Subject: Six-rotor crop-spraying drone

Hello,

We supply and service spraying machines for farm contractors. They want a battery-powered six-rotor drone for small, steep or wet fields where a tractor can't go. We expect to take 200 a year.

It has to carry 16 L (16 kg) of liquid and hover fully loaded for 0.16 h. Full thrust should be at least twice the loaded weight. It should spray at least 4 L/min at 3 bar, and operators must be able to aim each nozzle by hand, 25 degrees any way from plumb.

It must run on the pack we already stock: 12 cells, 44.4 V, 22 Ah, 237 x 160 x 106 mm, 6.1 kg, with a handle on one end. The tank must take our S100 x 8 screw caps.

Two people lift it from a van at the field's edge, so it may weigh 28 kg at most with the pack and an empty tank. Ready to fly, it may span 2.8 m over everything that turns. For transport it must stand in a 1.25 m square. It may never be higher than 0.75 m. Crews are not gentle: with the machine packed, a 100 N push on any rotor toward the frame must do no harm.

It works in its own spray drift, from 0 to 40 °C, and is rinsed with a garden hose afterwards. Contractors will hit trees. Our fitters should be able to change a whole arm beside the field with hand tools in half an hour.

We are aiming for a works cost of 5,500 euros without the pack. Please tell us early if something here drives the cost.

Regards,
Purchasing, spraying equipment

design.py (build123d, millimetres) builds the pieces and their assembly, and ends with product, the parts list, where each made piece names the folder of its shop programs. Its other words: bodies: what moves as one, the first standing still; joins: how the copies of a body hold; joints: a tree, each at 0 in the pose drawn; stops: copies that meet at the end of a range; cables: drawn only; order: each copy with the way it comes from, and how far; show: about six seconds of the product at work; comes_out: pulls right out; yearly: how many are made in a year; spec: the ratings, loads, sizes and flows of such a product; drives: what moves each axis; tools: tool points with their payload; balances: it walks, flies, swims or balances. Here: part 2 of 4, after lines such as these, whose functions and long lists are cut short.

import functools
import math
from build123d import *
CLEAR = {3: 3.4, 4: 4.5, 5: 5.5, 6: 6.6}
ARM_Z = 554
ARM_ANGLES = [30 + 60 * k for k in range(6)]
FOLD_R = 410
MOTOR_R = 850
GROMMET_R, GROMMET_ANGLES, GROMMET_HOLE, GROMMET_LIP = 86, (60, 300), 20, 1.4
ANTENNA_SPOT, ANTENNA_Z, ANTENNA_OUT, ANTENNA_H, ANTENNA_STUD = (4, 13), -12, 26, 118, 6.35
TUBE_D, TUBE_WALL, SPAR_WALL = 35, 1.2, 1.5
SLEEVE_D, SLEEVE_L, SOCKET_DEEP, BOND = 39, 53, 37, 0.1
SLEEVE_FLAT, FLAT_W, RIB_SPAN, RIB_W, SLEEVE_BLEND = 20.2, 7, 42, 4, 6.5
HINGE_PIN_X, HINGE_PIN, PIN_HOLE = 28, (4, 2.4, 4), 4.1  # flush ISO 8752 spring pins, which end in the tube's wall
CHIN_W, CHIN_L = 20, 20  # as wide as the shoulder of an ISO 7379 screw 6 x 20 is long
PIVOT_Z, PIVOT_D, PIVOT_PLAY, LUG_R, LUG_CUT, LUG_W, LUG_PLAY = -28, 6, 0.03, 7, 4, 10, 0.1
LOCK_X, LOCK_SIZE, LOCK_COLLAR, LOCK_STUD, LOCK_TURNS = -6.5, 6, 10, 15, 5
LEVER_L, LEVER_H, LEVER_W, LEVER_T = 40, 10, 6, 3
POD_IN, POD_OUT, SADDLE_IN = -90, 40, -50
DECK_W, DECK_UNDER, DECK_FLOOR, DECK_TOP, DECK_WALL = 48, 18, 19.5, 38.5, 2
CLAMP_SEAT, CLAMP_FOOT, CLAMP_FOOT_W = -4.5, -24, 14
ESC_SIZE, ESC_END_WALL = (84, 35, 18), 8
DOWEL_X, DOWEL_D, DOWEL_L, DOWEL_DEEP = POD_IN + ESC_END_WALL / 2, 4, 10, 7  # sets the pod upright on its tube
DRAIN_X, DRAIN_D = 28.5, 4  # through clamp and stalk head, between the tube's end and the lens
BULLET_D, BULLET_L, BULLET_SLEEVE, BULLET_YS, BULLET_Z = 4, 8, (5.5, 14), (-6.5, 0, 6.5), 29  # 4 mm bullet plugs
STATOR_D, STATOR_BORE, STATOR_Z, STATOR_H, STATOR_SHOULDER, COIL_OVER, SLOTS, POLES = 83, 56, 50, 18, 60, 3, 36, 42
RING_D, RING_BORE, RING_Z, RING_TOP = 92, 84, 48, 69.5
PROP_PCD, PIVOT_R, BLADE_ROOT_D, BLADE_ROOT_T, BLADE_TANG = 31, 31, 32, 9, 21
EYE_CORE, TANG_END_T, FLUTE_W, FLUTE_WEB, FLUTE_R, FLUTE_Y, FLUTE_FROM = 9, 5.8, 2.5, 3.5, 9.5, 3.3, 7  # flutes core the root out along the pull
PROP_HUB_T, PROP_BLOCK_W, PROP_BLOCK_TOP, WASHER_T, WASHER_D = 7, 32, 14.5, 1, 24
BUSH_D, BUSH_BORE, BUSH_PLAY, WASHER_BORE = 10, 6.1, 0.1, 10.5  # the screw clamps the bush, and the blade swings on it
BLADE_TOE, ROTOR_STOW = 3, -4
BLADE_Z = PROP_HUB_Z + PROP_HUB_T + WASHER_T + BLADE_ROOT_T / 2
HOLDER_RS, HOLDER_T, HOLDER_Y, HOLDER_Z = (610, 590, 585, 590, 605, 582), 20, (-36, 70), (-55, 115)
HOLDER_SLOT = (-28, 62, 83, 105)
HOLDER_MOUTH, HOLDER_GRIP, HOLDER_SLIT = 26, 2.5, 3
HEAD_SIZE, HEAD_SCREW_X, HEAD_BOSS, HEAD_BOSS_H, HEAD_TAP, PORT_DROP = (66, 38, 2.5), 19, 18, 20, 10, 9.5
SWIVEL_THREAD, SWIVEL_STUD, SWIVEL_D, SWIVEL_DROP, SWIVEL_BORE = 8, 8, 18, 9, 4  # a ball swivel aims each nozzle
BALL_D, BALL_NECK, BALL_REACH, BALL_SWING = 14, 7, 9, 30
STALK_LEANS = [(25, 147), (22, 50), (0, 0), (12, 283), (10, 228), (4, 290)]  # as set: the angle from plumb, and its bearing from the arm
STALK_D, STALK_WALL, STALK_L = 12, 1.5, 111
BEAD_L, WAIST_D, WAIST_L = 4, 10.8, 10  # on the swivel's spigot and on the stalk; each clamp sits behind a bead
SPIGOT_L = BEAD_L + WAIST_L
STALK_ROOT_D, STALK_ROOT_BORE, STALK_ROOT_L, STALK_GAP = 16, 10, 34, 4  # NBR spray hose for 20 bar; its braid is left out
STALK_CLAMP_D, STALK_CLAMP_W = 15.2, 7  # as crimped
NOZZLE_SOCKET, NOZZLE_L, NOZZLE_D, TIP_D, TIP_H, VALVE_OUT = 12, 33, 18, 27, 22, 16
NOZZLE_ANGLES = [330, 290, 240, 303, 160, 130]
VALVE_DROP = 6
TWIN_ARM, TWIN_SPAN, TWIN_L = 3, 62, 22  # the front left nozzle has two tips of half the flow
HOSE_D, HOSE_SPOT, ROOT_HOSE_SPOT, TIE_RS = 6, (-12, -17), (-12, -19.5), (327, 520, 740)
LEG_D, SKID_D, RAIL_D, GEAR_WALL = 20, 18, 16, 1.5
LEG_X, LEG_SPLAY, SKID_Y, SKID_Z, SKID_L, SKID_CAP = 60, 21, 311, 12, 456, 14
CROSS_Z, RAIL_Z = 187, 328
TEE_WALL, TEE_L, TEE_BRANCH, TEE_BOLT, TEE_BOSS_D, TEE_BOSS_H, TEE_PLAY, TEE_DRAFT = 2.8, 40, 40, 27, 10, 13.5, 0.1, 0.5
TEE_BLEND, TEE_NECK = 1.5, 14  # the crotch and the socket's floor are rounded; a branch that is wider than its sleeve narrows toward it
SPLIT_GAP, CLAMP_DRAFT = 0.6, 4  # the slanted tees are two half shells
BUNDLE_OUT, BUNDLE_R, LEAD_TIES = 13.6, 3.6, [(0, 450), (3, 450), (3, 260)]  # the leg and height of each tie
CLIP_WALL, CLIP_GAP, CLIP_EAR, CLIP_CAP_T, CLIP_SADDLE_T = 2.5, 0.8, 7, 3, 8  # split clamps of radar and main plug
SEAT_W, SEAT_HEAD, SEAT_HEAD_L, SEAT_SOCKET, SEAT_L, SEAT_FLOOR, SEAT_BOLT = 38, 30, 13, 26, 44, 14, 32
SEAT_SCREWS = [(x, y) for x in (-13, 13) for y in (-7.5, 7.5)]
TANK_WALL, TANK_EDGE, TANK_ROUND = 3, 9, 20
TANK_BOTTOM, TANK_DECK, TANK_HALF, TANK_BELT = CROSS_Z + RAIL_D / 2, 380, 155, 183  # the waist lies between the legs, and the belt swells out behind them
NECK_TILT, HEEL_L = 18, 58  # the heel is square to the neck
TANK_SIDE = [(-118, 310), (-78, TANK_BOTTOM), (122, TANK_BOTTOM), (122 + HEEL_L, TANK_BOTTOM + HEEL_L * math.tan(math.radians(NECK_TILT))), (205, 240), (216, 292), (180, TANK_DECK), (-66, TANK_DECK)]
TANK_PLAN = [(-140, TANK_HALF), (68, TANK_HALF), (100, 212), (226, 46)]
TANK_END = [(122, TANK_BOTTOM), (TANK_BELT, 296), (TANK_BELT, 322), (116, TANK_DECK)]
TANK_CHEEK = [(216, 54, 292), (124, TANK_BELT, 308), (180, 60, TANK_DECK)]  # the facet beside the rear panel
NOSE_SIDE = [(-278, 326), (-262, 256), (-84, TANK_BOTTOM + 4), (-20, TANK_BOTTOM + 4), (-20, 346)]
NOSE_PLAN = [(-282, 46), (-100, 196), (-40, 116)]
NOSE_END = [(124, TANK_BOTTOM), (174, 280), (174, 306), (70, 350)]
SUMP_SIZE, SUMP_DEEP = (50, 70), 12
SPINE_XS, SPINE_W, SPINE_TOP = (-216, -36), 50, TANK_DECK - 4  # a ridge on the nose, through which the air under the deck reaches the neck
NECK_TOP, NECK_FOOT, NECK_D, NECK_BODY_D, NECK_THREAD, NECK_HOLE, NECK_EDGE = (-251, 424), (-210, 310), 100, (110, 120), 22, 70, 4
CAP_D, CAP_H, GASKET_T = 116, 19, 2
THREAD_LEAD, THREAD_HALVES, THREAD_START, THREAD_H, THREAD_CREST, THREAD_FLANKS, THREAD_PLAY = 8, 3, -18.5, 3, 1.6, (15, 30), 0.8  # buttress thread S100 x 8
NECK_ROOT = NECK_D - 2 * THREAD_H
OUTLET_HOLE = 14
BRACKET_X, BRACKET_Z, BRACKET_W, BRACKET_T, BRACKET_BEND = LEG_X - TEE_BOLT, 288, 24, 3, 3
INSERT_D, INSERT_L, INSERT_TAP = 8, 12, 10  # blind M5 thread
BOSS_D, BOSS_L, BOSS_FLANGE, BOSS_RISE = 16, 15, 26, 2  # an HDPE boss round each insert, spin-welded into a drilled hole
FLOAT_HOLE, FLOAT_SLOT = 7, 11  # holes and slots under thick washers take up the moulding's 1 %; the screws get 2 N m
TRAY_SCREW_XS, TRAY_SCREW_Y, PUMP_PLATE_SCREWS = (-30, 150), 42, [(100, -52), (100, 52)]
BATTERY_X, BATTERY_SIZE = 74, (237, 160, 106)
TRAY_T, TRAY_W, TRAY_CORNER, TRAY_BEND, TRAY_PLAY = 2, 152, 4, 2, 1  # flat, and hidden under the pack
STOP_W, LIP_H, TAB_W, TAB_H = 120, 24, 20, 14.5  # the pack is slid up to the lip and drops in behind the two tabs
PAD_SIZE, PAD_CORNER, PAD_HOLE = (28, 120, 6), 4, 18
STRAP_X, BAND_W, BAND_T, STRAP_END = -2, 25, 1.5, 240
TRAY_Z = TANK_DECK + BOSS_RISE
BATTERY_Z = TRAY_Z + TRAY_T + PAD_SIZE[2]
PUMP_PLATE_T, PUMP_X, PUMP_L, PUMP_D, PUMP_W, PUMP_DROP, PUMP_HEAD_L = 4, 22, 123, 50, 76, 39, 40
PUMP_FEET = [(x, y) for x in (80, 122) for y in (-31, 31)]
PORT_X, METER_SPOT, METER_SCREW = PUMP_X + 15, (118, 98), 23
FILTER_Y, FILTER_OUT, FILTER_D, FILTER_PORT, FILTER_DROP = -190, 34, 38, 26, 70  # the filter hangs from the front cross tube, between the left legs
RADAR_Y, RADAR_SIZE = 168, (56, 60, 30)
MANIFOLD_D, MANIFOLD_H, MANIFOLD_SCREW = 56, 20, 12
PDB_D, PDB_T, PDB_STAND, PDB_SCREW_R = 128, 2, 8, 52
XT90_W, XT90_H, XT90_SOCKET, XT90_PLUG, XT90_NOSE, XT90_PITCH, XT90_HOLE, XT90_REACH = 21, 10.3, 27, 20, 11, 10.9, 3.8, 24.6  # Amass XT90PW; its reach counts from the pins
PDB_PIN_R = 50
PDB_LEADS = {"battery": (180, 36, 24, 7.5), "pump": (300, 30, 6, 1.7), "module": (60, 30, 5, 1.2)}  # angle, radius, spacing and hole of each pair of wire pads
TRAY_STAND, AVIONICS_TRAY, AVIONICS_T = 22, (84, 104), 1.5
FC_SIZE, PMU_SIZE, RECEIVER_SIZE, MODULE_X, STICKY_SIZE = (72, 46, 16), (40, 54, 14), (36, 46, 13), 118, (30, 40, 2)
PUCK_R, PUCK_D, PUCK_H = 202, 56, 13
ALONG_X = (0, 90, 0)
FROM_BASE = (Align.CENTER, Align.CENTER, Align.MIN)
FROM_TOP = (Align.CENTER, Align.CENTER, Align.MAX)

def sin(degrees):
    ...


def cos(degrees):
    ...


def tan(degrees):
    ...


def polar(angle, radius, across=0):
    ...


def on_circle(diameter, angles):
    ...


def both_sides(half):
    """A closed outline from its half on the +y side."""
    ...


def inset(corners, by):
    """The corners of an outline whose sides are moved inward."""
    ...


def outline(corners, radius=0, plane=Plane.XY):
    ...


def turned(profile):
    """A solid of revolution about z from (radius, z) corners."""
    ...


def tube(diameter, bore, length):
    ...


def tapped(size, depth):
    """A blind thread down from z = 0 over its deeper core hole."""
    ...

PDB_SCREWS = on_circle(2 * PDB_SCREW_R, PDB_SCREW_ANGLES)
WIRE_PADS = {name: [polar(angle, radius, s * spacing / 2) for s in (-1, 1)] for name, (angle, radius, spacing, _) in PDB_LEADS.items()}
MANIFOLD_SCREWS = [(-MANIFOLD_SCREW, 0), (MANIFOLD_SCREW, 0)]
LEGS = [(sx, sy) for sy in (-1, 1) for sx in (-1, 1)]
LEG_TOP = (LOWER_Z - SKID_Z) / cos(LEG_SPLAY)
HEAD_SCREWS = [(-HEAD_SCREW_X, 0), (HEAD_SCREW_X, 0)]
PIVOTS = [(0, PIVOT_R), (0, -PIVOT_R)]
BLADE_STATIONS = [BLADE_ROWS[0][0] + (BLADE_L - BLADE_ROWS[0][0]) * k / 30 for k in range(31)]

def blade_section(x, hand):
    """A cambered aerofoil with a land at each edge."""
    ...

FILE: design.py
def blade_flutes():
    """One round the eye and along both sides of the tang, and two between."""
    end = BLADE_TANG - FLUTE_W / 2
    with BuildSketch() as flutes:
        with BuildLine():
            Line((end, FLUTE_R), (0, FLUTE_R))
            ThreePointArc((0, FLUTE_R), (-FLUTE_R, 0), (0, -FLUTE_R))
            Line((0, -FLUTE_R), (end, -FLUTE_R))
            offset(amount=FLUTE_W / 2)
        make_face()
        with Locations(*[((FLUTE_FROM + end) / 2, s * FLUTE_Y) for s in (-1, 1)]):
            SlotCenterToCenter(end - FLUTE_FROM, FLUTE_W)
    return flutes.sketch


@functools.cache
def blade_blank(hand):
    """As moulded from its heel: the fibres wrap the eye, and the knit line lies on the eye's unloaded side."""
    r, half = BLADE_ROOT_D / 2, BLADE_ROOT_T / 2
    with BuildPart() as body:
        with BuildSketch() as tang:
            Circle(r)
            Rectangle(BLADE_TANG, BLADE_ROOT_D, align=(Align.MIN, Align.CENTER))
            fillet(tang.vertices().group_by(Axis.X)[-1], 3)
        extrude(amount=half, both=True, taper=1)
        extrude(outline(both_sides([(-r, half), (WASHER_D / 2, half), (BLADE_TANG, TANG_END_T / 2)]), plane=Plane.XZ), BLADE_ROOT_D, both=True, mode=Mode.INTERSECT)
        add(Solid.make_loft([blade_section(x, hand) for x in BLADE_STATIONS]))
        for s in (1, -1):
            extrude(Pos(0, 0, s * FLUTE_WEB / 2) * blade_flutes(), half, dir=(0, 0, s), mode=Mode.SUBTRACT)
        Hole(EYE_CORE / 2)
    return body.part


def blade(hand):
    with BuildPart() as body:
        add(blade_blank(hand))
        Hole((BUSH_D + BUSH_PLAY) / 2)
    return body.part


def make_blade_ccw():
    return blade(1)


def make_blade_cw():
    return blade(-1)


def holder_section():
    """Across the arm, which passes through the origin; the foam opens at the slit to let the blades out."""
    (y0, y1), (z0, z1), (s0, s1, s2, s3), mouth = HOLDER_Y, HOLDER_Z, HOLDER_SLOT, HOLDER_MOUTH / 2
    with BuildSketch() as section:
        add(outline([(y0, z1), (y0, z0 + 14), (y0 + 14, z0), (y1, z0), (y1, z1)], 12))
        add(outline([(s0, s2), (s1, s2), (s1, s3), (s0, s3)], 6), mode=Mode.SUBTRACT)
        Circle((TUBE_D - HOLDER_GRIP) / 2, mode=Mode.SUBTRACT)
        add(outline(both_sides([(0, mouth), (-18, mouth), (y0 - 1, mouth + 12)])), mode=Mode.SUBTRACT)
        with Locations((y0, (s2 + s3) / 2)):
            Rectangle(2 * (s0 - y0 + 2), HOLDER_SLIT, mode=Mode.SUBTRACT)
    return section.sketch


def make_blade_holder():
    with BuildPart() as holder:
        extrude(holder_section(), HOLDER_T / 2, both=True)
    return holder.part


# ---------------------------------------------------------------- nozzle stalks

HEAD_BOSS_END = -HEAD_SIZE[2] - HEAD_BOSS_H


def make_stalk_head():
    with BuildPart() as head:
        with BuildSketch():
            RectangleRounded(*HEAD_SIZE[:2], 6)
        extrude(amount=-HEAD_SIZE[2])
        with BuildSketch():
            RectangleRounded(HEAD_BOSS, HEAD_BOSS, 4)
        extrude(amount=HEAD_BOSS_END)
        with Locations(Pos(0, 0, HEAD_BOSS_END) * Rot(180, 0, 0)):
            add(tapped(SWIVEL_THREAD, HEAD_TAP), mode=Mode.SUBTRACT)
        with Locations((0, 0, -PORT_DROP)):
            Cylinder(2.5, HEAD_BOSS / 2, rotation=ALONG_X, align=FROM_TOP, mode=Mode.SUBTRACT)  # M5 port for a push-fit union
        with Locations(*HEAD_SCREWS):
            Hole(CLEAR[3] / 2)
        with Locations((DRAIN_X, 0)):
            Hole(DRAIN_D / 2)
    return head.part


def make_stalk_root():
    return tube(STALK_ROOT_D, STALK_ROOT_BORE, STALK_ROOT_L)


def stalk_profile():
    """From the top: the lead-in, the bead, and the waist that the clamp sits in."""
    r, waist, top, low = STALK_D / 2, WAIST_D / 2, STALK_L, STALK_L - SPIGOT_L
    return [(r - 0.5, top), (r, top - 0.5), (r, top - BEAD_L), (waist, top - BEAD_L), (waist, low), (r, low)]


def make_stalk():
    bore = STALK_D / 2 - STALK_WALL
    return turned([*stalk_profile(), (STALK_D / 2, 0), (bore, 0), (bore, STALK_L)])


# ---------------------------------------------------------------- landing gear; distances run up the leg from the skid's axis

TEES = {"skid": (SKID_D, LEG_D, 90), "rail": (LEG_D, RAIL_D, 90), "cross": (LEG_D, RAIL_D, 90 - LEG_SPLAY)}


def tee_floor(kind):
    """How far from the crossing the branch's socket ends."""
    through, branch, angle = TEES[kind]
    return round((through / 2 + 2) / sin(angle) + branch / 2 / tan(angle))


LEG_START, LEG_END = tee_floor("skid") + TEE_BLEND, LEG_TOP - SEAT_FLOOR
RAIL_HALF = LEG_X - tee_floor("rail") - TEE_BLEND
CROSS_AT, RAIL_AT = ((z - SKID_Z) / cos(LEG_SPLAY) for z in (CROSS_Z, RAIL_Z))
CROSS_HALF = SKID_Y - CROSS_AT * sin(LEG_SPLAY)


def tee_bolts(kind):
    return [(0, 0), *on_circle(2 * TEE_BOLT, [TEES[kind][2]])]


def tee_cores(kind):
    """The three drafted bores: from each end of the sleeve, and the socket."""
    through, branch, angle = TEES[kind]
    sleeve, socket, floor, lean = (through + TEE_PLAY) / 2, (branch + TEE_PLAY) / 2, tee_floor(kind), tan(TEE_DRAFT)
    half = turned([(0, 0), (sleeve, 0), (sleeve + TEE_L / 2 * lean, TEE_L / 2), (0, TEE_L / 2)])
    with BuildPart() as blind:
        add(turned([(0, floor), (socket, floor), (socket + (TEE_BRANCH - floor) * lean, TEE_BRANCH), (0, TEE_BRANCH)]))
        fillet(blind.faces().sort_by(Axis.Z)[0].edges(), TEE_BLEND)
    return [(Rot(0, 0, a) * Rot(*ALONG_X) * core, a) for core, a in ((half, 0), (half, 180), (blind.part, angle))]


def tee_body(kind):
    through, branch, angle = TEES[kind]
    sleeve, socket = through / 2 + TEE_WALL, branch / 2 + TEE_WALL
    root = [(socket, 0)] if socket < sleeve else [(sleeve - 1, 0), (socket, TEE_NECK)]
    with BuildPart() as body:
        Cylinder(sleeve, TEE_L, rotation=ALONG_X)
        with Locations(Rot(0, 0, angle)):
            add(turned([(0, 0), *root, (socket, TEE_BRANCH), (0, TEE_BRANCH)]), rotation=ALONG_X)
        if kind != "cross":
            fillet(body.edges().filter_by(GeomType.BSPLINE), TEE_BLEND)
        with BuildSketch():
            with Locations(*tee_bolts(kind)):
                Circle(TEE_BOSS_D / 2)
        extrude(amount=TEE_BOSS_H, both=True, taper=2)
    return body.part


def tee(kind):
    with BuildPart() as piece:
        add(tee_body(kind))
        add([core for core, _ in tee_cores(kind)], mode=Mode.SUBTRACT)
        with Locations(*tee_bolts(kind)):
            Hole(CLEAR[4] / 2)
    return piece.part


def make_skid_tee():
    return tee("skid")


def make_rail_tee():
    return tee("rail")


def clamp_bores():
    through, branch, angle = TEES["cross"]
    with BuildPart() as bores:
        Cylinder(through / 2, 2 * TEE_L, rotation=ALONG_X)
        with Locations(Rot(0, 0, angle)):
            Cylinder(branch / 2, 2 * TEE_BRANCH, rotation=ALONG_X, align=FROM_BASE)
    return bores.part


def clamp_outside(hand):
    """One half of the slanted tee, with draft on its three ends."""
    with BuildPart() as half:
        add(tee_body("cross"))
        split(bisect_by=Plane.XY.offset(hand * SPLIT_GAP / 2), keep=Keep.TOP if hand > 0 else Keep.BOTTOM)
        for turn, reach in ((0, TEE_L / 2), (180, TEE_L / 2), (TEES["cross"][2], TEE_BRANCH)):
            with Locations(Rot(0, 0, turn) * Pos(reach, 0, 0) * Rot(0, -hand * CLAMP_DRAFT, 0)):
                Box(2, LEG_D + 3 * TEE_WALL, 3 * TEE_BOSS_H, align=(Align.MIN, Align.CENTER, Align.CENTER), mode=Mode.SUBTRACT)
    return half.part


def cross_clamp(hand):
    with BuildPart() as half:
        add(clamp_outside(hand))
        add(clamp_bores(), mode=Mode.SUBTRACT)
        with Locations(*tee_bolts("cross")):
            Hole(CLEAR[4] / 2)
    return half.part


def make_right_cross_clamp():
    return cross_clamp(1)


def make_left_cross_clamp():
    return cross_clamp(-1)


# Each tube: diameter, from, to, and its bolt holes as (distance, axis)
GEAR_TUBES = {
    "leg": (LEG_D, LEG_START, LEG_END, [(TEE_BOLT, "Y"), (CROSS_AT, "X"), (RAIL_AT, "Y"), (LEG_TOP - SEAT_BOLT, "X")]),
    "skid": (SKID_D, -SKID_L / 2, SKID_L / 2, [(s * LEG_X, "Y") for s in (-1, 1)]),
    "rail": (RAIL_D, -RAIL_HALF, RAIL_HALF, [(s * BRACKET_X, "Y") for s in (-1, 1)]),
    "cross": (RAIL_D, tee_floor("cross") - CROSS_HALF, CROSS_HALF - tee_floor("cross"), [(s * (CROSS_HALF - TEE_BOLT), "X") for s in (-1, 1)]),
}


def gear_tube(kind):
    diameter, start, end, holes = GEAR_TUBES[kind]
    with BuildPart() as piece:
        with Locations((0, 0, start)):
            add(tube(diameter, diameter - 2 * GEAR_WALL, end - start))
        for at, axis in holes:
            with Locations((0, 0, at)):
                Cylinder(CLEAR[4] / 2, 2 * diameter, rotation=ALONG_X if axis == "X" else (90, 0, 0), mode=Mode.SUBTRACT)
    return piece.part


def make_leg():
    return gear_tube("leg")


def make_skid():
    return gear_tube("skid")


def make_side_rail():
    return gear_tube("rail")


def make_cross_tube():
    return gear_tube("cross")


SEAT_FACE = Rot(-LEG_SPLAY, 0, 0)  # the level face under the hub, seen from the leg
SEAT_TAP = 7


def make_leg_seat():
    """z runs up the leg from where its axis meets the hub."""
    with BuildPart() as seat:
        with BuildSketch(Plane.XY.offset(-SEAT_HEAD_L - 2)):
            RectangleRounded(SEAT_W, SEAT_HEAD, 7)
        extrude(amount=2 * SEAT_HEAD_L)
        with BuildSketch():
            RectangleRounded(SEAT_SOCKET, SEAT_SOCKET, 9)
        extrude(amount=-SEAT_L)
        split(bisect_by=Plane(SEAT_FACE), keep=Keep.BOTTOM)
        bore = (LEG_D + BOND) / 2
        add(turned([(0, -SEAT_FLOOR), (bore, -SEAT_FLOOR), (bore, 0.5 - SEAT_L), (bore + 0.5, -SEAT_L), (0, -SEAT_L)]), mode=Mode.SUBTRACT)
        with Locations((0, 0, -SEAT_BOLT)):
            Cylinder(CLEAR[4] / 2, SEAT_W, rotation=ALONG_X, mode=Mode.SUBTRACT)
        with Locations(*[SEAT_FACE * Pos(x, y) for x, y in SEAT_SCREWS]):
            add(tapped(4, SEAT_TAP), mode=Mode.SUBTRACT)
    return seat.part


# ---------------------------------------------------------------- tank

NECK_PLACE = Pos(NECK_TOP[0], 0, NECK_TOP[1]) * Rot(0, -NECK_TILT, 0)
SUMP_Z = TANK_BOTTOM - SUMP_DEEP
SIDE_INSERTS = [Pos(sx * BRACKET_X, sy * (TANK_HALF + BOSS_RISE), BRACKET_Z) * Rot(-90 * sy, 0, 0) for sx, sy in LEGS]
DECK_INSERTS = [Pos(x, s * TRAY_SCREW_Y, TRAY_Z) for x in TRAY_SCREW_XS for s in (-1, 1)]
PUMP_INSERTS = [Pos(x, y, TANK_BOTTOM - BOSS_RISE) * Rot(180, 0, 0) for x, y in PUMP_PLATE_SCREWS]
TANK_INSERTS = SIDE_INSERTS + DECK_INSERTS + PUMP_INSERTS


def rounded_block(low, high, wall=0):
    """A four-sided frustum between two faces, grown by the tank's edge radius."""
    with BuildPart() as block:
        loft([low, high], ruled=True)
        offset(amount=TANK_EDGE - wall, kind=Kind.ARC)
    return block.part


def rectangle(plane, length, width):
    with BuildSketch(plane) as sketch:
        Rectangle(length, width)
    return sketch.sketch


def faceted(side, plan, end, *facets, wall=0):
    """A block cut to three views and to pairs of facets, with well rounded edges."""
    reach = 500
    with BuildPart() as block:
        extrude(outline(inset(side, TANK_ROUND), plane=Plane.XZ), reach, both=True)
        extrude(outline(inset(both_sides(plan), TANK_ROUND)), reach, both=True, mode=Mode.INTERSECT)
        extrude(outline(inset([*end, *[(-y, z) for y, z in reversed(end)]], TANK_ROUND), plane=Plane.YZ), reach, both=True, mode=Mode.INTERSECT)
        for facet in facets:
            for s in (1, -1):
                a, b, c = (Vector(x, s * y, z) for x, y, z in facet)
                split(bisect_by=Plane(a, z_dir=(b - a).cross(c - a) * s).offset(-TANK_ROUND), keep=Keep.BOTTOM)
        offset(amount=TANK_ROUND - wall, kind=Kind.ARC)
    return block.part


def tank_nose(wall):
    """The nose with the filler neck and the ridge behind it."""
    (neck, foot), shoulder = (d / 2 for d in NECK_BODY_D), -NECK_THREAD - 6
    with BuildPart() as nose:
        add(faceted(NOSE_SIDE, NOSE_PLAN, NOSE_END))
        with Locations(NECK_PLACE):
            add(turned([(0, 0), (NECK_ROOT / 2, 0), (NECK_ROOT / 2, -NECK_THREAD), (neck, shoulder), (0, shoulder)]))
        fillet(nose.faces().filter_by(GeomType.PLANE).sort_by(Axis.Z)[-1].edges(), NECK_EDGE)
        add(Solid.make_loft([Wire.make_circle(neck, Plane(NECK_PLACE).offset(shoulder)), Wire.make_circle(foot, Plane((NECK_FOOT[0], 0, NECK_FOOT[1])))], ruled=True))
        middle, length = sum(SPINE_XS) / 2, SPINE_XS[1] - SPINE_XS[0]
        add(rounded_block(*(rectangle(Plane((middle, 0, z)), length, width - 2 * TANK_EDGE) for z, width in ((NECK_FOOT[1], SPINE_W + 20), (SPINE_TOP - TANK_EDGE, SPINE_W)))))
        if wall:
            offset(amount=-wall, kind=Kind.ARC)
    return nose.part


@functools.cache
def tank_body(wall=0):
    """The closed moulding as one solid; with wall, the room inside it."""
    sump = rectangle(Plane.XY.offset(SUMP_Z + TANK_EDGE), *(v - TANK_EDGE for v in SUMP_SIZE)), rectangle(Plane.XY.offset(TANK_BOTTOM + 14), SUMP_SIZE[0] + 36, SUMP_SIZE[1] + 80)
    with BuildPart() as body:
        add(faceted(TANK_SIDE, TANK_PLAN, TANK_END, TANK_CHEEK, wall=wall))
        add(tank_nose(wall))
        add(rounded_block(*sump, wall))
    return body.part


def thread_halves(halves, play=0):
    """Half turns of the neck's thread, counted from its lower end; the cap bears on the steep lower flank."""
    root, crest = NECK_ROOT / 2 - 0.3, NECK_D / 2 + play
    under, over = (tan(flank) for flank in THREAD_FLANKS)
    low, high = -THREAD_CREST / 2 + play * under - play / 8, THREAD_CREST / 2 + play
    section = outline([(root, low - (crest - root) * under), (crest, low), (crest, high), (root, high + (crest - root) * over)], plane=Plane.XZ).face()
    half = Solid.sweep(section, Wire([Edge.make_helix(THREAD_LEAD, THREAD_LEAD / 2, NECK_ROOT / 2)]), is_frenet=True)
    return [Pos(0, 0, THREAD_START + k * THREAD_LEAD / 2) * Rot(0, 0, 180 * k) * half for k in halves]


@functools.cache
def tank_outside():
    """What the mould's halves enclose."""
    with BuildPart() as body:
        add(tank_body())
        for half in thread_halves(range(THREAD_HALVES)):
            add(NECK_PLACE * half)
    return body.part


def make_tank():
    with BuildPart() as tank:
        add(tank_outside())
        add(tank_body(TANK_WALL), mode=Mode.SUBTRACT)
        with Locations(*TANK_INSERTS):
            Cylinder(BOSS_D / 2, BOSS_L, align=FROM_TOP, mode=Mode.SUBTRACT)
        with Locations(NECK_PLACE):
            Cylinder(NECK_HOLE / 2, 4 * TANK_WALL, mode=Mode.SUBTRACT)
        with Locations((0, 0, SUMP_Z)):
            Cylinder(OUTLET_HOLE / 2, 4 * TANK_WALL, mode=Mode.SUBTRACT)
    return tank.part


def bent_strip(corners, thickness, radius):
    """The section of a strip whose middle runs through the corners."""
    with BuildSketch() as section:
        with BuildLine():
            FilletPolyline(*corners, radius=radius + thickness / 2)
        trace(line_width=thickness)
    return section.sketch


RAIL_Y = SKID_Y - RAIL_AT * sin(LEG_SPLAY)
BRACKET_END, BRACKET_DROP = 10, 17


def bracket_path():
    """(y, z) on the right side: the top end, two bends and the lower end; then the bolt's place."""
    off, up = TEE_BOSS_H + BRACKET_T / 2, Vector(-sin(LEG_SPLAY), cos(LEG_SPLAY))
    bolt = Vector(RAIL_Y - off * cos(LEG_SPLAY), RAIL_Z - off * sin(LEG_SPLAY))
    knee, side = bolt - up * BRACKET_DROP, TANK_HALF + BOSS_RISE + BRACKET_T / 2
    return [bolt + up * BRACKET_END, knee, Vector(side, knee.Y), Vector(side, BRACKET_Z - BRACKET_END)], bolt


def make_tank_bracket():
    corners, bolt = bracket_path()
    with BuildPart() as bracket:
        extrude(Plane.YZ * bent_strip(corners, BRACKET_T, BRACKET_BEND), BRACKET_W / 2, both=True)
        with Locations(Pos(0, bolt.X, bolt.Y) * Rot(LEG_SPLAY - 90, 0, 0)):
            Cylinder(CLEAR[4] / 2, 2 * BRACKET_T, mode=Mode.SUBTRACT)
        with BuildSketch(Plane((0, corners[-1].X, BRACKET_Z), x_dir=(0, 0, 1), z_dir=(0, 1, 0))):
            SlotOverall(FLOAT_SLOT, FLOAT_HOLE)
        extrude(amount=BRACKET_T, both=True, mode=Mode.SUBTRACT)
    return bracket.part


TRAY_FROM, TRAY_TO = (BATTERY_X + s * (BATTERY_SIZE[0] / 2 - 2) for s in (-1, 1))
LIP_X, TAB_X = (BATTERY_X + s * (BATTERY_SIZE[0] / 2 + TRAY_PLAY + TRAY_T / 2) for s in (-1, 1))
STOP_PATH = [(LIP_X, LIP_H), (LIP_X, TRAY_T / 2), (TAB_X, TRAY_T / 2), (TAB_X, TAB_H)]
TRAY_VENTS, VENT_Y, VENT_W, VENT_CORNER = [(72, 112)], 36, 52, 6  # middle and length of the openings between the pads


def make_battery_tray():
    with BuildPart() as tray:
        with BuildSketch():
            with Locations((BATTERY_X, 0)):
                RectangleRounded(TRAY_TO - TRAY_FROM, TRAY_W, TRAY_CORNER)
        extrude(amount=TRAY_T)
        extrude(Plane.XZ * bent_strip(STOP_PATH, TRAY_T, TRAY_BEND), STOP_W / 2, both=True)
        with Locations((TRAY_TO, 0, 0)):
            Box(TAB_H, STOP_W - 2 * TAB_W, TAB_H, align=(Align.MIN, Align.CENTER, Align.MIN), mode=Mode.SUBTRACT)
        with BuildSketch():
            for x, length in TRAY_VENTS:
                with Locations((x, VENT_Y), (x, -VENT_Y)):
                    RectangleRounded(length, VENT_W, VENT_CORNER)
            with Locations(*[(TRAY_SCREW_XS[0], s * TRAY_SCREW_Y) for s in (-1, 1)]):
                Circle(FLOAT_HOLE / 2)
            with Locations(*[(TRAY_SCREW_XS[1], s * TRAY_SCREW_Y) for s in (-1, 1)]):
                SlotOverall(FLOAT_SLOT, FLOAT_HOLE)
        extrude(amount=TRAY_T, mode=Mode.SUBTRACT)
    return tray.part


def make_battery_pad():
    with BuildPart() as pad:
        with BuildSketch():
            RectangleRounded(*PAD_SIZE[:2], PAD_CORNER)
            with GridLocations(0, 2 * TRAY_SCREW_Y, 1, 2):
                Circle(PAD_HOLE / 2, mode=Mode.SUBTRACT)
        extrude(amount=PAD_SIZE[2])
    return pad.part


METER_FEET = [(METER_SPOT[0], METER_SPOT[1] + s * METER_SCREW) for s in (-1, 1)]


def make_pump_plate():
    margin, (middle, screw) = 9, PUMP_PLATE_SCREWS[1]
    front, rear, side = PUMP_FEET[0][0] - margin, PUMP_FEET[-1][0] + margin, screw + BOSS_FLANGE / 2
    arm, end = METER_SPOT[0] - 2 * margin, METER_FEET[1][1] + margin
    with BuildPart() as plate:
        with BuildSketch():
            add(outline([(rear, -side), (rear, end), (arm, end), (arm, side + margin), (front, side - margin), (front, -side)], 5))
            with Locations((middle, 0)):
                RectangleRounded(36, 48, 6, mode=Mode.SUBTRACT)
        extrude(amount=PUMP_PLATE_T, dir=(0, 0, 1))
        with Locations(*PUMP_PLATE_SCREWS):
            Hole(FLOAT_HOLE / 2)
        with Locations(*PUMP_FEET):
            Hole(2)  # M4
        with Locations(*METER_FEET):
            Hole(1.5)  # M3
    return plate.part


# ---------------------------------------------------------------- boards and trays


def make_distribution_board():
    with BuildPart() as board:
        Cylinder(PDB_D / 2, PDB_T, align=FROM_BASE)
        with Locations(*PDB_SCREWS):
            Hole(1.6)
        with Locations(*[polar(angle, PDB_PIN_R, s * XT90_PITCH / 2) for angle in ARM_ANGLES for s in (-1, 1)]):
            Hole(XT90_HOLE / 2)
        for name, spots in WIRE_PADS.items():
            with Locations(*spots):
                Hole(PDB_LEADS[name][3] / 2)
    return board.part


def make_avionics_tray():
    with BuildPart() as tray:
        with BuildSketch():
            RectangleRounded(*AVIONICS_TRAY, 14)
            with Locations(*PDB_SCREWS):
                Circle(CLEAR[3] / 2, mode=Mode.SUBTRACT)
            with GridLocations(0, AVIONICS_TRAY[1] - 30, 1, 2):
                SlotOverall(34, 14, mode=Mode.SUBTRACT)
        extrude(amount=AVIONICS_T)
    return tray.part


# ---------------------------------------------------------------- bought parts

BUTTON_HEADS = {3: (5.7, 1.65, 2), 4: (7.6, 2.2, 2.5), 5: (9.5, 2.75, 3), 6: (10.5, 3.3, 4)}  # ISO 7380: across, high, key
CAP_HEADS = {3: (5.5, 3, 2.5), 4: (7, 4, 3), 5: (8.5, 5, 4)}  # ISO 4762
LOCK_NUTS = {4: (7, 3.2, 5), 5: (8, 4.7, 6.2)}  # ISO 10511: across flats, hexagon, overall


def screw(size, length, head, key, shoulder=None):
    with BuildPart() as body:
        add(turned([(0, -length), (0.4 * size, -length), (size / 2, 0.1 * size - length), *(shoulder or [(size / 2, 0)]), *head, (0, head[-1][1])]))
        with BuildSketch(Plane.XY.offset(head[-1][1])):
            RegularPolygon(key / 2, 6, major_radius=False)
        extrude(amount=-0.55 * head[-1][1], mode=Mode.SUBTRACT)
    return body.part


def make_button_screw(size, length):
    across, high, key = BUTTON_HEADS[size]
    return screw(size, length, [(across / 2, 0), (across / 2, 0.15 * high), (0.42 * across, 0.6 * high), (0.62 * key, high)], key)


def make_cap_screw(size, length):
    across, high, key = CAP_HEADS[size]
    return screw(size, length, [(across / 2, 0), (across / 2, 0.9 * high), (0.45 * across, high)], key)


PIVOT_SIZE, PIVOT_THREAD, PIVOT_HEAD = 5, 9.5, (10, 4.5, 3)  # the head: across, high, key


def make_pivot_bolt():
    """ISO 7379 shoulder screw."""
    shoulder, (across, high, key) = (PIVOT_D - PIVOT_PLAY) / 2, PIVOT_HEAD
    head = [(across / 2, 0), (across / 2, high - 0.5), (across / 2 - 0.5, high)]
    return screw(PIVOT_SIZE, CHIN_W + PIVOT_THREAD, head, key, [(PIVOT_SIZE / 2, -CHIN_W), (shoulder, -CHIN_W), (shoulder, 0)])


def hexagon(across, bore, high):
    with BuildPart() as body:
        with BuildSketch():
            RegularPolygon(across / 2, 6, major_radius=False)
            Circle(bore / 2, mode=Mode.SUBTRACT)
        extrude(amount=high)
    return body.part


def make_lock_nut(size):
    across, high, overall = LOCK_NUTS[size]
    with BuildPart() as nut:
        add(hexagon(across, size, high))
        add(tube(across - 0.5, size, overall))
    return nut.part


def make_dowel():
    """ISO 2338."""
    r, c = DOWEL_D / 2, DOWEL_D / 10
    return turned([(0, 0), (r - c, 0), (r, c), (r, DOWEL_L - c), (r - c, DOWEL_L), (0, DOWEL_L)])


def make_insert():
    """Its knurl and its waist are left out"""
    return turned([(2.5, 0), (INSERT_D / 2, 0), (INSERT_D / 2, -INSERT_L), (0, -INSERT_L), (0, -INSERT_TAP), (2.5, -INSERT_TAP)])


def make_weld_boss():
    r, flange, bore = BOSS_D / 2, BOSS_FLANGE / 2, INSERT_D / 2
    return turned([(bore, 0), (flange, 0), (flange, -BOSS_RISE), (r, -BOSS_RISE), (r, 1 - BOSS_L), (r - 1, -BOSS_L), (0, -BOSS_L), (0, -INSERT_L), (bore, -INSERT_L)])

def block(size, corner):
    with BuildPart() as body:
        with BuildSketch():
            RectangleRounded(*size[:2], corner)
        extrude(amount=size[2])
    return body.part


def make_module(size):
    """An electronic unit in its case."""
    with BuildPart() as case:
        add(block(size, 3))
        chamfer(case.faces().sort_by(Axis.Z)[-1].edges(), 1)
    return case.part


def make_motor_controller():
    with BuildPart() as case:
        add(make_module(ESC_SIZE))
        with Locations(*[(ESC_SIZE[0] / 2, y, BULLET_Z - DECK_FLOOR) for y in BULLET_YS]):
            Cylinder(BULLET_D / 2 - 0.01, BULLET_L + 1, rotation=ALONG_X, align=FROM_TOP, mode=Mode.SUBTRACT)
    return case.part


def make_phase_plug():
    pin, (sleeve, length) = BULLET_D / 2, BULLET_SLEEVE
    return turned([(0, -BULLET_L), (pin - 0.5, -BULLET_L), (pin, 0.5 - BULLET_L), (pin, 0), (sleeve / 2, 0), (sleeve / 2, length), (0, length)])


def make_flight_controller():
    with BuildPart() as case:
        add(make_module(FC_SIZE))
        with Locations(*[(s * (FC_SIZE[0] / 2 - 5), y, FC_SIZE[2]) for s in (-1, 1) for y in (-15, -9, -3, 3, 9, 15)]):
            Box(7, 4, 5, align=FROM_TOP, mode=Mode.SUBTRACT)
    return case.part


def make_satellite_puck():
    return turned([(0, 0), (PUCK_D / 2 - 2, 0), (PUCK_D / 2, 2), (PUCK_D / 2, PUCK_H - 6), (PUCK_D / 2 - 3, PUCK_H - 2), (PUCK_D / 2 - 10, PUCK_H), (0, PUCK_H)])


def make_antenna():
    """z points out of the wall and -x up."""
    with BuildPart() as antenna:
        Cylinder(ANTENNA_STUD / 2, 9, align=FROM_TOP)  # SMA
        Cylinder(5, ANTENNA_OUT + 5, align=FROM_BASE)
        with Locations(Pos(0, 0, ANTENNA_OUT) * Rot(0, -90, 0)):
            add(turned([(0, 0), (4.5, 0), (4.5, 30), (3.5, ANTENNA_H - 2), (2, ANTENNA_H), (0, ANTENNA_H)]))
    return antenna.part


def make_grommet(hole, panel, wall):
    r, lip = hole / 2, GROMMET_LIP
    return turned([(r - wall, -wall), (r + lip, -wall), (r + lip, 0), (r, 0), (r, panel), (r + lip, panel), (r + lip, panel + wall), (r - wall, panel + wall)])


def xt90_section(by):
    """Amass XT90: two corners are cut, which keys it."""
    w, low, high = XT90_W / 2 - by, by, XT90_H - by
    return outline([(-w, low), (w - 2.5, low), (w, low + 2.5), (w, high - 2.5), (w - 2.5, high), (-w, high)], plane=Plane.YZ)


def make_power_socket():
    with BuildPart() as socket:
        extrude(xt90_section(0), XT90_SOCKET, dir=(-1, 0, 0))
        extrude(xt90_section(1), XT90_NOSE, dir=(-1, 0, 0), mode=Mode.SUBTRACT)
    return socket.part


def make_power_plug():
    with BuildPart() as plug:
        extrude(xt90_section(0), XT90_PLUG, dir=(1, 0, 0))
        extrude(xt90_section(0.99), XT90_NOSE, dir=(-1, 0, 0))
    return plug.part


def make_lock_lever():
    stud, collar = LOCK_SIZE / 2, LOCK_COLLAR / 2
    with BuildPart() as lever:
        add(turned([(0, -LOCK_STUD), (stud, -LOCK_STUD), (stud, 0), (collar, 0), (collar, LEVER_H - 1), (collar - 1, LEVER_H), (0, LEVER_H)]))
        blade = [(0, LEVER_H - 5.5), (LEVER_L, LEVER_H - 1 - LEVER_T), (LEVER_L, LEVER_H - 1), (0, LEVER_H - 0.5)]
        extrude(outline(blade, 1, Plane.XZ), LEVER_W / 2, both=True)
    return lever.part


def make_stator():
    with BuildPart() as stator:
        add(tube(STATOR_BORE + 9, STATOR_BORE, STATOR_H))
        with PolarLocations((STATOR_D + STATOR_BORE) / 4 + 1, SLOTS):
            with Locations((0, 0, -COIL_OVER)):
                Box(9, 4.4, STATOR_H + 2 * COIL_OVER, align=FROM_BASE)
        add(tube(STATOR_D, STATOR_D - 4, STATOR_H))
    return stator.part


def make_magnet_ring():
    with BuildPart() as ring:
        add(tube(RING_D, RING_BORE, RING_TOP - RING_Z))
        with PolarLocations(RING_BORE / 2, POLES):
            Box(4, 1.2, RING_TOP - RING_Z, align=FROM_BASE, mode=Mode.SUBTRACT)
    return ring.part


def make_nozzle_body():
    """z = 0 is the end of the stalk, in the push-fit socket."""
    with BuildPart() as body:
        add(turned([(2, NOZZLE_SOCKET), (NOZZLE_D / 2 - 1, NOZZLE_SOCKET), (NOZZLE_D / 2, NOZZLE_SOCKET - 2), (NOZZLE_D / 2, -NOZZLE_L), (2, -NOZZLE_L)]))
        with Locations((5, 0, -VALVE_DROP)):
            Cylinder(7, VALVE_OUT, rotation=ALONG_X, align=FROM_BASE)
        Cylinder(STALK_D / 2 - 0.04, NOZZLE_SOCKET, align=FROM_BASE, mode=Mode.SUBTRACT)
    return body.part


def make_twin_nozzle_body():
    """The same socket, with a branch to a second outlet."""
    r, elbow, collar = NOZZLE_D / 2, 6, TIP_H / 2 - TWIN_L
    with BuildPart() as body:
        add(turned([(0, NOZZLE_SOCKET), (r - 1, NOZZLE_SOCKET), (r, NOZZLE_SOCKET - 2), (r, -TWIN_L), (0, -TWIN_L)]))
        with Locations((TWIN_SPAN, 0, 0)):
            add(turned([(0, 1.5), (elbow - 1, 1.5), (elbow, 0.5), (elbow, collar), (r, collar), (r, -TWIN_L), (0, -TWIN_L)]))
        for mode, radius in ((Mode.ADD, 5), (Mode.SUBTRACT, 1.5)):
            with Locations((0, 0, 1 - VALVE_DROP)):
                Cylinder(radius, TWIN_SPAN, rotation=ALONG_X, align=FROM_BASE, mode=mode)
        with Locations((0, 0, 0), (TWIN_SPAN, 0, -2)):
            Cylinder(2, TWIN_L, align=FROM_TOP, mode=Mode.SUBTRACT)
        Cylinder(STALK_D / 2 - 0.04, NOZZLE_SOCKET, align=FROM_BASE, mode=Mode.SUBTRACT)
    return body.part


def make_swivel_socket():
    """The origin is the ball's centre. The union nut and the O-ring that grip the ball are drawn as one with the body"""
    r, bore, top = SWIVEL_D / 2, SWIVEL_BORE / 2, SWIVEL_DROP + SWIVEL_STUD
    lip = -BALL_D / 2 * cos(BALL_SWING + math.degrees(math.asin(BALL_NECK / BALL_D)))
    with BuildPart() as socket:
        add(turned([(bore, lip), (r - 1.5, lip), (r, lip + 1.5), (r, SWIVEL_DROP), (SWIVEL_THREAD / 2, SWIVEL_DROP), (SWIVEL_THREAD / 2, top), (bore, top)]))
        with PolarLocations(r, 6):
            Box(2, SWIVEL_D, SWIVEL_DROP, align=FROM_BASE, mode=Mode.SUBTRACT)
        Sphere(BALL_D / 2, mode=Mode.SUBTRACT)
    return socket.part


def make_swivel_ball():
    neck, waist, r, bore, end = BALL_NECK / 2, WAIST_D / 2, STALK_D / 2, SWIVEL_BORE / 2, -BALL_REACH - SPIGOT_L
    with BuildPart() as ball:
        Sphere(BALL_D / 2)
        add(turned([(0, 0), (neck, 0), (neck, 1 - BALL_REACH), (r, 1 - BALL_REACH), (r, -BALL_REACH), (waist, -BALL_REACH), (waist, end + BEAD_L), (r, end + BEAD_L), (r, end + 0.5), (r - 0.5, end), (0, end)]))
        add(turned([(0, end), (bore, end), (bore, 0), (2 * bore, BALL_D / 2), (0, BALL_D / 2)]), mode=Mode.SUBTRACT)
    return ball.part


def make_valve_cap():
    with BuildPart() as cap:
        add(turned([(7, -8), (10.5, -8), (10.5, 2), (8, 5), (0, 5), (0, 0), (7, 0)]))
        with PolarLocations(11.5, 8):
            Cylinder(2, 20, mode=Mode.SUBTRACT)
    return cap.part


def make_nozzle_tip():
    with BuildPart() as tip:
        add(turned([(0.8, 0), (NOZZLE_D / 2, 0), (NOZZLE_D / 2, TIP_H / 2), (TIP_D / 2 - 1, TIP_H / 2), (TIP_D / 2 - 1, -4), (7, -7), (6, -TIP_H / 2), (0.8, -TIP_H / 2)]))
        with PolarLocations(TIP_D / 2, 2, 90):
            with Locations((0, 0, 2.5)):
                Box(6, 3, 11)
        with Locations((0, 0, -TIP_H / 2)):
            Box(1.6, TIP_D, 4, mode=Mode.SUBTRACT)
    return tip.part


UNION_L = 19


def make_hose_union():
    return turned([(1.2, -4.5), (2.5, -4.5), (2.5, 0), (5, 0), (5, UNION_L - 3), (4.2, UNION_L - 3), (4.2, UNION_L), (HOSE_D / 2, UNION_L), (HOSE_D / 2, 5), (1.2, 5)])


def band(inner, thickness, width):
    with BuildPart() as loop:
        with BuildSketch():
            add(inner)
            offset(amount=thickness)
            add(inner, mode=Mode.SUBTRACT)
        extrude(amount=width / 2, both=True)
    return loop.part


def cable_tie(diameter, spot, r):
    """Round a tube, and round a bundle of radius r at spot."""
    toward, spread = math.degrees(math.atan2(spot[1], spot[0])), math.degrees(math.acos((diameter / 2 - r) / math.hypot(*spot)))
    with BuildSketch() as inner:
        Circle(diameter / 2)
        with Locations(spot):
            Circle(r)
        near, far = on_circle(diameter, (toward + spread, toward - spread)), on_circle(2 * r, (toward - spread, toward + spread))
        add(outline([*near, *[(spot[0] + x, spot[1] + y) for x, y in far]][::-1]))
    return band(inner.sketch, 0.8, 3.6)


def make_hose_tie():
    return cable_tie(TUBE_D, HOSE_SPOT, HOSE_D / 2 + 0.3)


def make_root_tie():
    return cable_tie(SLEEVE_D, ROOT_HOSE_SPOT, HOSE_D / 2 + 0.3)


def make_lead_tie():
    return cable_tie(LEG_D, (0, BUNDLE_OUT), BUNDLE_R)


def make_stalk_clamp():
    r = STALK_CLAMP_D / 2
    with BuildPart() as clamp:
        Cylinder(r + 0.6, STALK_CLAMP_W)
        with Locations((r + 1.5, 0, 0)):
            Box(3, 5, STALK_CLAMP_W)
        Cylinder(r, STALK_CLAMP_W, mode=Mode.SUBTRACT)
    return clamp.part


def make_skid_cap():
    r, bore = SKID_Z, SKID_D / 2 - 0.3
    return turned([(0, 0), (bore, 0), (bore, -SKID_CAP + 3), (r - 1.5, -SKID_CAP + 3), (r, -4), (r, 1), (r - 2, 3), (0, 3)])


CAP_SEAT = GASKET_T * 0.8


def make_filler_cap():
    top, low, bore = CAP_SEAT + 3, CAP_SEAT + 3 - CAP_H, NECK_ROOT / 2 + THREAD_PLAY
    with BuildPart() as cap:
        add(turned([(0, CAP_SEAT), (bore, CAP_SEAT), (bore, low), (CAP_D / 2, low), (CAP_D / 2, top - 3), (CAP_D / 2 - 3, top), (CAP_D / 2 - 12, top), (CAP_D / 2 - 14, top - 1),
                    (14, top - 1), (12, top + 4), (0, top + 4)]))
        for half in thread_halves(range(-1, THREAD_HALVES + 1), THREAD_PLAY):
            add(half, mode=Mode.SUBTRACT)
        with PolarLocations(CAP_D / 2 + 7, 12):
            with Locations((0, 0, low + 4)):
                Cylinder(10, CAP_H, align=FROM_BASE, mode=Mode.SUBTRACT)
        Hole(1)
    return cap.part


def make_strainer():
    """The mesh over its slots is left out"""
    r = NECK_HOLE / 2 - 1
    with BuildPart() as basket:
        add(turned([(0, -66), (r - 8, -66), (r, 0), (r + 4, 0), (r + 4, CAP_SEAT), (r - 1.5, CAP_SEAT), (r - 9.3, -64.5), (0, -64.5)]))
        with GridLocations(7, 0, 7, 1):
            with Locations((0, 0, -65)):
                Box(3, 38, 4, mode=Mode.SUBTRACT)
    return basket.part


ELBOW_FLANGE, ELBOW_DROP, ELBOW_OUT = 38, 38, 28


def make_outlet_elbow():
    """z = 0 is the underside of the sump."""
    with BuildPart() as elbow:
        add(turned([(0, 0), (ELBOW_FLANGE / 2, 0), (ELBOW_FLANGE / 2, -4), (13, -6), (13, -18), (10, -20), (10, -ELBOW_DROP - 10), (0, -ELBOW_DROP - 10)]))
        with Locations(Pos(0, 0, -ELBOW_DROP) * Rot(90, 0, 0)):
            Cylinder(9.5, ELBOW_OUT, align=FROM_BASE)
            Cylinder(6, ELBOW_OUT, align=FROM_BASE, mode=Mode.SUBTRACT)
        Cylinder(6.5, ELBOW_DROP + 6.5, align=FROM_TOP, mode=Mode.SUBTRACT)
    return elbow.part


PUMP_FOOT_T, PUMP_SPINDLE = 5, 8
PUMP_ROTOR = (PUMP_X + PUMP_HEAD_L + 22, 48, 42)  # from, length, diameter


def make_pump():
    """x as on the drone; the origin lies on the motor's axis."""
    start, length, diameter = PUMP_ROTOR
    with BuildPart() as pump:
        with BuildSketch(Plane.YZ.offset(PUMP_X)):
            RectangleRounded(PUMP_D + 2, PUMP_D + 2, 10)
        extrude(amount=PUMP_HEAD_L)
        add(turned([(0, PUMP_X + 1), (PUMP_D / 2, PUMP_X + 1), (PUMP_D / 2, PUMP_X + PUMP_L - 4), (PUMP_D / 2 - 4, PUMP_X + PUMP_L), (0, PUMP_X + PUMP_L)]), rotation=ALONG_X)
        with Locations(*[(x, 0, PUMP_DROP) for x in (PUMP_FEET[0][0], PUMP_FEET[-1][0])]):
            Box(14, PUMP_W, PUMP_FOOT_T, align=FROM_TOP)
            Box(14, 24, PUMP_DROP - PUMP_D / 2 + 4, align=FROM_TOP)
        with Locations((PORT_X, 0, 0)):
            Cylinder(8.5, PUMP_W, rotation=(90, 0, 0))
            Cylinder(4, PUMP_W, rotation=(90, 0, 0), mode=Mode.SUBTRACT)
        with Locations((start - 0.05, 0, 0)):
            add(tube(diameter + 0.1, PUMP_SPINDLE - 0.04, length + 0.1), rotation=ALONG_X, mode=Mode.SUBTRACT)
        with Locations(*PUMP_FEET):
            Hole(CLEAR[4] / 2)
    return pump.part


METER_PORTS, METER_FOOT_T = 60, 4.5


def make_flow_meter():
    """A round body under the pump plate, with a port at each end and a foot for two screws."""
    r, drop = 18, 12
    with BuildPart() as unit:
        add(turned([(0, -drop), (r - 2, -drop), (r, 2 - drop), (r, PUMP_DROP), (0, PUMP_DROP)]))
        with BuildSketch(Plane.XY.offset(PUMP_DROP)):
            SlotCenterToCenter(2 * METER_SCREW, 10, rotation=90)
        extrude(amount=-METER_FOOT_T)
        Cylinder(8, METER_PORTS, rotation=ALONG_X)
        Cylinder(4, METER_PORTS, rotation=ALONG_X, mode=Mode.SUBTRACT)
        with GridLocations(0, 2 * METER_SCREW, 1, 2):
            Hole(CLEAR[3] / 2)
    return unit.part


def clip_screws(diameter):
    return on_circle(diameter + 2 * CLIP_WALL + CLIP_EAR - 1, (0, 180))


def clip_half(diameter, width, ear, hole):
    """The upper half of a split clamp on a tube along y."""
    with BuildPart() as half:
        Cylinder(diameter / 2 + CLIP_WALL, width, rotation=(90, 0, 0))
        Box(diameter + 2 * (CLIP_WALL + CLIP_EAR), width, CLIP_GAP + 2 * ear)
        Cylinder(diameter / 2, width, rotation=(90, 0, 0), mode=Mode.SUBTRACT)
        split(bisect_by=Plane.XY.offset(CLIP_GAP / 2))
        with Locations(*clip_screws(diameter)):
            Hole(hole / 2)
    return half.part


def clip_saddle(diameter, width):
    return Rot(180, 0, 0) * clip_half(diameter, width, CLIP_SADDLE_T, 3)  # M3


def make_clip_cap(diameter, width):
    return clip_half(diameter, width, CLIP_CAP_T, CLEAR[3])


RADAR_DROP, CROSS_CLIP = 22, (RAIL_D, 24)


def make_radar():
    """The origin lies on the cross tube that its clamp grips."""
    with BuildPart() as radar:
        with Locations((0, 0, -RADAR_DROP - RADAR_SIZE[2])):
            add(block(RADAR_SIZE, 5))
            Box(12, CROSS_CLIP[1], RADAR_SIZE[2] + RADAR_DROP - RAIL_D / 2 - 0.5, align=FROM_BASE)
        add(clip_saddle(*CROSS_CLIP))
    return radar.part


def make_suction_filter():
    """The origin lies on the cross tube that its saddle grips. The screen, and the bowl's thread, are left out"""
    r, top, neck, reach = FILTER_D / 2, -CLIP_GAP / 2, -FILTER_PORT - 10, METER_PORTS / 2
    with BuildPart() as unit:
        with Locations((FILTER_OUT, 0, 0)):
            add(turned([(0, top), (r - 5, top), (r - 2, top - 3), (r - 2, neck), (r, neck), (r, neck - 9), (r - 2, neck - 9), (r - 3, 6 - FILTER_DROP), (r - 9, -FILTER_DROP), (0, -FILTER_DROP)]))
        with Locations((FILTER_OUT, 0, top)):
            Box(FILTER_OUT - RAIL_D / 2 - CLIP_WALL - CLIP_EAR, CROSS_CLIP[1], CLIP_SADDLE_T, align=(Align.MAX, Align.CENTER, Align.MAX))
        for mode, port in ((Mode.ADD, 8), (Mode.SUBTRACT, 4)):
            with Locations(*[Pos(FILTER_OUT, 0, -FILTER_PORT) * Rot(0, 0, angle) for angle in (0, 90)]):
                Cylinder(port, reach, rotation=ALONG_X, align=FROM_BASE, mode=mode)
        add(clip_saddle(*CROSS_CLIP))
    return unit.part


MANIFOLD_PORT_Z, MANIFOLD_INLET, MANIFOLD_TAP = -13, 60, 9.5


def make_manifold():
    with BuildPart() as manifold:
        Cylinder(MANIFOLD_D / 2 - 8, MANIFOLD_H, align=FROM_TOP)
        for mode, branch, main in ((Mode.ADD, 5.5, 6.5), (Mode.SUBTRACT, HOSE_D / 2, 4)):
            for angle in (*ARM_ANGLES, MANIFOLD_INLET):
                with Locations(Pos(0, 0, MANIFOLD_PORT_Z) * Rot(0, 0, angle)):
                    Cylinder(main if angle == MANIFOLD_INLET else branch, MANIFOLD_D / 2, rotation=ALONG_X, align=FROM_BASE, mode=mode)
        with Locations(*MANIFOLD_SCREWS):
            Cylinder(2, MANIFOLD_TAP, align=FROM_TOP, mode=Mode.SUBTRACT)
    return manifold.part


BATTERY_CAP, BATTERY_STEP, BOOT_SIZE, HANDLE_Z, HANDLE_SCREWS, HANDLE_T = 22, 1.5, (20, 30, 20), 48, (-62, 62), 8
BOOT_PLACE = Pos(85, 8 - BATTERY_SIZE[1] / 2, 46) * Rot(90, 0, 0)


def battery_section(by):
    w, h, cut = BATTERY_SIZE[1] / 2 - by, BATTERY_SIZE[2] - by, 9
    return outline([(-w + 4, 0), (w - 4, 0), (w, 4), (w, h - cut), (w - cut, h), (cut - w, h), (-w, h - cut), (-w, 4)], plane=Plane.YZ)


def make_battery():
    length, width, high = BATTERY_SIZE
    with BuildPart() as battery:
        extrude(battery_section(BATTERY_STEP), length / 2, both=True)
        for s in (-1, 1):
            extrude(Pos(s * length / 2, 0, 0) * battery_section(0), BATTERY_CAP, dir=(-s, 0, 0))
        with Locations(*[(-14, s * (width / 2 - BATTERY_STEP), z) for s in (-1, 1) for z in (32, 70)]):
            Box(length - 2 * BATTERY_CAP - 50, 1, 24, mode=Mode.SUBTRACT)
        with Locations(BOOT_PLACE):
            add(block(BOOT_SIZE, 5), mode=Mode.SUBTRACT)
        with Locations(*[(length / 2, y, HANDLE_Z) for y in HANDLE_SCREWS]):
            Cylinder(2, 8, rotation=ALONG_X, align=FROM_TOP, mode=Mode.SUBTRACT)
        with Locations((length / 2, 0, high - 20)):
            Box(2, 58, 20, mode=Mode.SUBTRACT)
        with Locations((length / 2, 0, 16)):
            Box(2, 76, 16, mode=Mode.SUBTRACT)
        with Locations(*[(length / 2 - BATTERY_CAP / 2, y, high) for y in (-62, 0, 62)]):
            Cylinder(3, 3, mode=Mode.SUBTRACT)
    return battery.part


def make_battery_handle():
    with BuildPart() as handle:
        with BuildSketch():
            with BuildLine():
                Polyline((0, 72), (0, 50), (3, 50))
                ThreePointArc((3, 50), (17, 0), (3, -50))
                Polyline((3, -50), (0, -50), (0, -72), (HANDLE_T, -72), (HANDLE_T, -52))
                ThreePointArc((HANDLE_T, -52), (22, 0), (HANDLE_T, 52))
                Polyline((HANDLE_T, 52), (HANDLE_T, 72), (0, 72))
            make_face()
        extrude(amount=10, both=True)
        with Locations(*[(0, y) for y in HANDLE_SCREWS]):
            Cylinder(CLEAR[4] / 2, HANDLE_T, rotation=ALONG_X, align=FROM_BASE, mode=Mode.SUBTRACT)
    return handle.part


def make_battery_strap():
    """(y, z) from the tray's underside: a loop round pack and tray, which draws the pack onto its pads; its tail hangs down the tank's left side."""
    floor, flank, side = BATTERY_Z - TRAY_Z, BATTERY_SIZE[1] / 2 - BATTERY_STEP, -TANK_HALF - 3
    top = floor + BATTERY_SIZE[2] - BATTERY_STEP
    half = [(TRAY_W / 2, 0), (flank, floor + 4), (flank, top - 9), (flank - 9, top)]
    inner = outline([*half, *[(-y, z) for y, z in reversed(half)]])
    tail = [(-flank - BAND_T / 2, 40), (-flank - 6, 4), (-TANK_END[-1][0], 0), (side, -38), (side, STRAP_END - TRAY_Z)]
    with BuildPart() as strap:
        add(band(inner, BAND_T, BAND_W))
        extrude(bent_strip(tail, BAND_T, 12), BAND_W / 2, both=True)
    return strap.part


MAIN_PLUG_Z, MAIN_PLUG_SLANT, MAIN_PLUG_SIZE, MAIN_SOCKET_SIZE, MAIN_LEAD_D = 384, 40, (22, 32, 17), (30, 36, 20), 15
MAIN_NOSE, MAIN_RELIEF, MAIN_ARM = (14, 28, 13), 16, (44, 4, 14)  # the socket's arm reaches past the plug to its saddle
PLUG_CLIP, ON_LEG = (LEG_D, 16), Rot(90, 0, 0)
PLUG_FACE = Rot(0, -MAIN_PLUG_SLANT, 0) * Pos(34, LEG_D / 2 + CLIP_WALL + MAIN_SOCKET_SIZE[2] / 2, 4)  # where plug and socket meet; x runs into the socket


def plug_section(x, width, thickness):
    with BuildSketch(Plane.YZ.offset(x)) as section:
        RectangleRounded(thickness, width, 0.4 * thickness)
    return section.sketch


def make_main_plug():
    length, width, thickness = MAIN_PLUG_SIZE
    with BuildPart() as plug:
        loft([plug_section(0, width, thickness), plug_section(-length, width, thickness), plug_section(-length - MAIN_RELIEF, thickness, thickness)], ruled=True)
        extrude(plug_section(0, *MAIN_NOSE[1:]), MAIN_NOSE[0], dir=(1, 0, 0))
        chamfer(plug.faces().sort_by(Axis.X)[-1].edges(), 1)
        with Locations(*[(-x, 0, s * width / 2) for x in (6, 11, 16) for s in (-1, 1)]):
            Box(2, thickness, 3, mode=Mode.SUBTRACT)
    return plug.part


def make_main_socket():
    """The origin lies on the leg that its saddle grips."""
    length, width, thickness = MAIN_SOCKET_SIZE
    with BuildPart() as body:
        extrude(plug_section(0, width, thickness), length, dir=(1, 0, 0))
        chamfer(body.faces().sort_by(Axis.X)[-1].edges(), 3)
        with Locations((length / 2, 1 - thickness / 2, -MAIN_ARM[2] / 2)):
            Box(*MAIN_ARM, align=(Align.MAX, Align.MAX, Align.CENTER))
        extrude(plug_section(0, *(size - 0.02 for size in MAIN_NOSE[1:])), MAIN_NOSE[0] + 1, dir=(1, 0, 0), mode=Mode.SUBTRACT)
        with Locations(*[(x, thickness / 2, 0) for x in (8, 18)]):
            Box(4, 2, width, mode=Mode.SUBTRACT)
    with BuildPart() as socket:
        add(PLUG_FACE * body.part)
        Cylinder(LEG_D / 2, 4 * length, mode=Mode.SUBTRACT)
        add(ON_LEG * clip_saddle(*PLUG_CLIP))
    return socket.part


# ---------------------------------------------------------------- places

HUB = Pos(0, 0, ARM_Z)
FLIP = Rot(180, 0, 0)
ACROSS_ARM = Plane.YZ.location
ARMS = [HUB * Rot(0, 0, angle) for angle in ARM_ANGLES]
FOLDS = [arm * Pos(FOLD_R, 0, 0) for arm in ARMS]
HINGE_PINS = [fold * Pos(way * HINGE_PIN_X, 0, 0) * turn * Pos(0, 0, SLEEVE_FLAT - HINGE_PIN[2]) for fold in FOLDS for way in (-1, 1) for turn in (Location(), FLIP)]
PODS = [arm * Pos(MOTOR_R, 0, 0) for arm in ARMS]
ROTORS = [pod * Rot(0, 0, ROTOR_STOW) for pod in PODS]
HEADS = [pod * Pos(0, 0, CLAMP_FOOT) for pod in PODS]
SWIVELS = [head * Pos(0, 0, HEAD_BOSS_END - SWIVEL_DROP) for head in HEADS]
BALLS = [swivel * Rot(0, 0, bearing) * Rot(0, -lean, 0) * Rot(0, 0, -bearing) for swivel, (lean, bearing) in zip(SWIVELS, STALK_LEANS)]
STALK_ENDS = [ball * Pos(0, 0, -BALL_REACH - SPIGOT_L - STALK_GAP - STALK_L) for ball in BALLS]
NOZZLES = [end * Rot(0, 0, angle) for end, angle in zip(STALK_ENDS, NOZZLE_ANGLES)]
SINGLE_NOZZLES = [nozzle for k, nozzle in enumerate(NOZZLES) if k != TWIN_ARM]
TIPS = [nozzle * Pos(0, 0, -(TWIN_L if k == TWIN_ARM else NOZZLE_L)) for k, nozzle in enumerate(NOZZLES)]
VALVES = [nozzle * Pos(5 + VALVE_OUT, 0, -VALVE_DROP) * Rot(*ALONG_X) for nozzle in SINGLE_NOZZLES]
LENSES = [pod * Pos(POD_OUT, 0, 0) * Rot(*ALONG_X) for pod in PODS]
BLADES = [[rotor * Pos(x, y, BLADE_Z) * Rot(0, 0, 180 + math.copysign(BLADE_TOE, y)) for x, y in PIVOTS] for rotor in ROTORS]
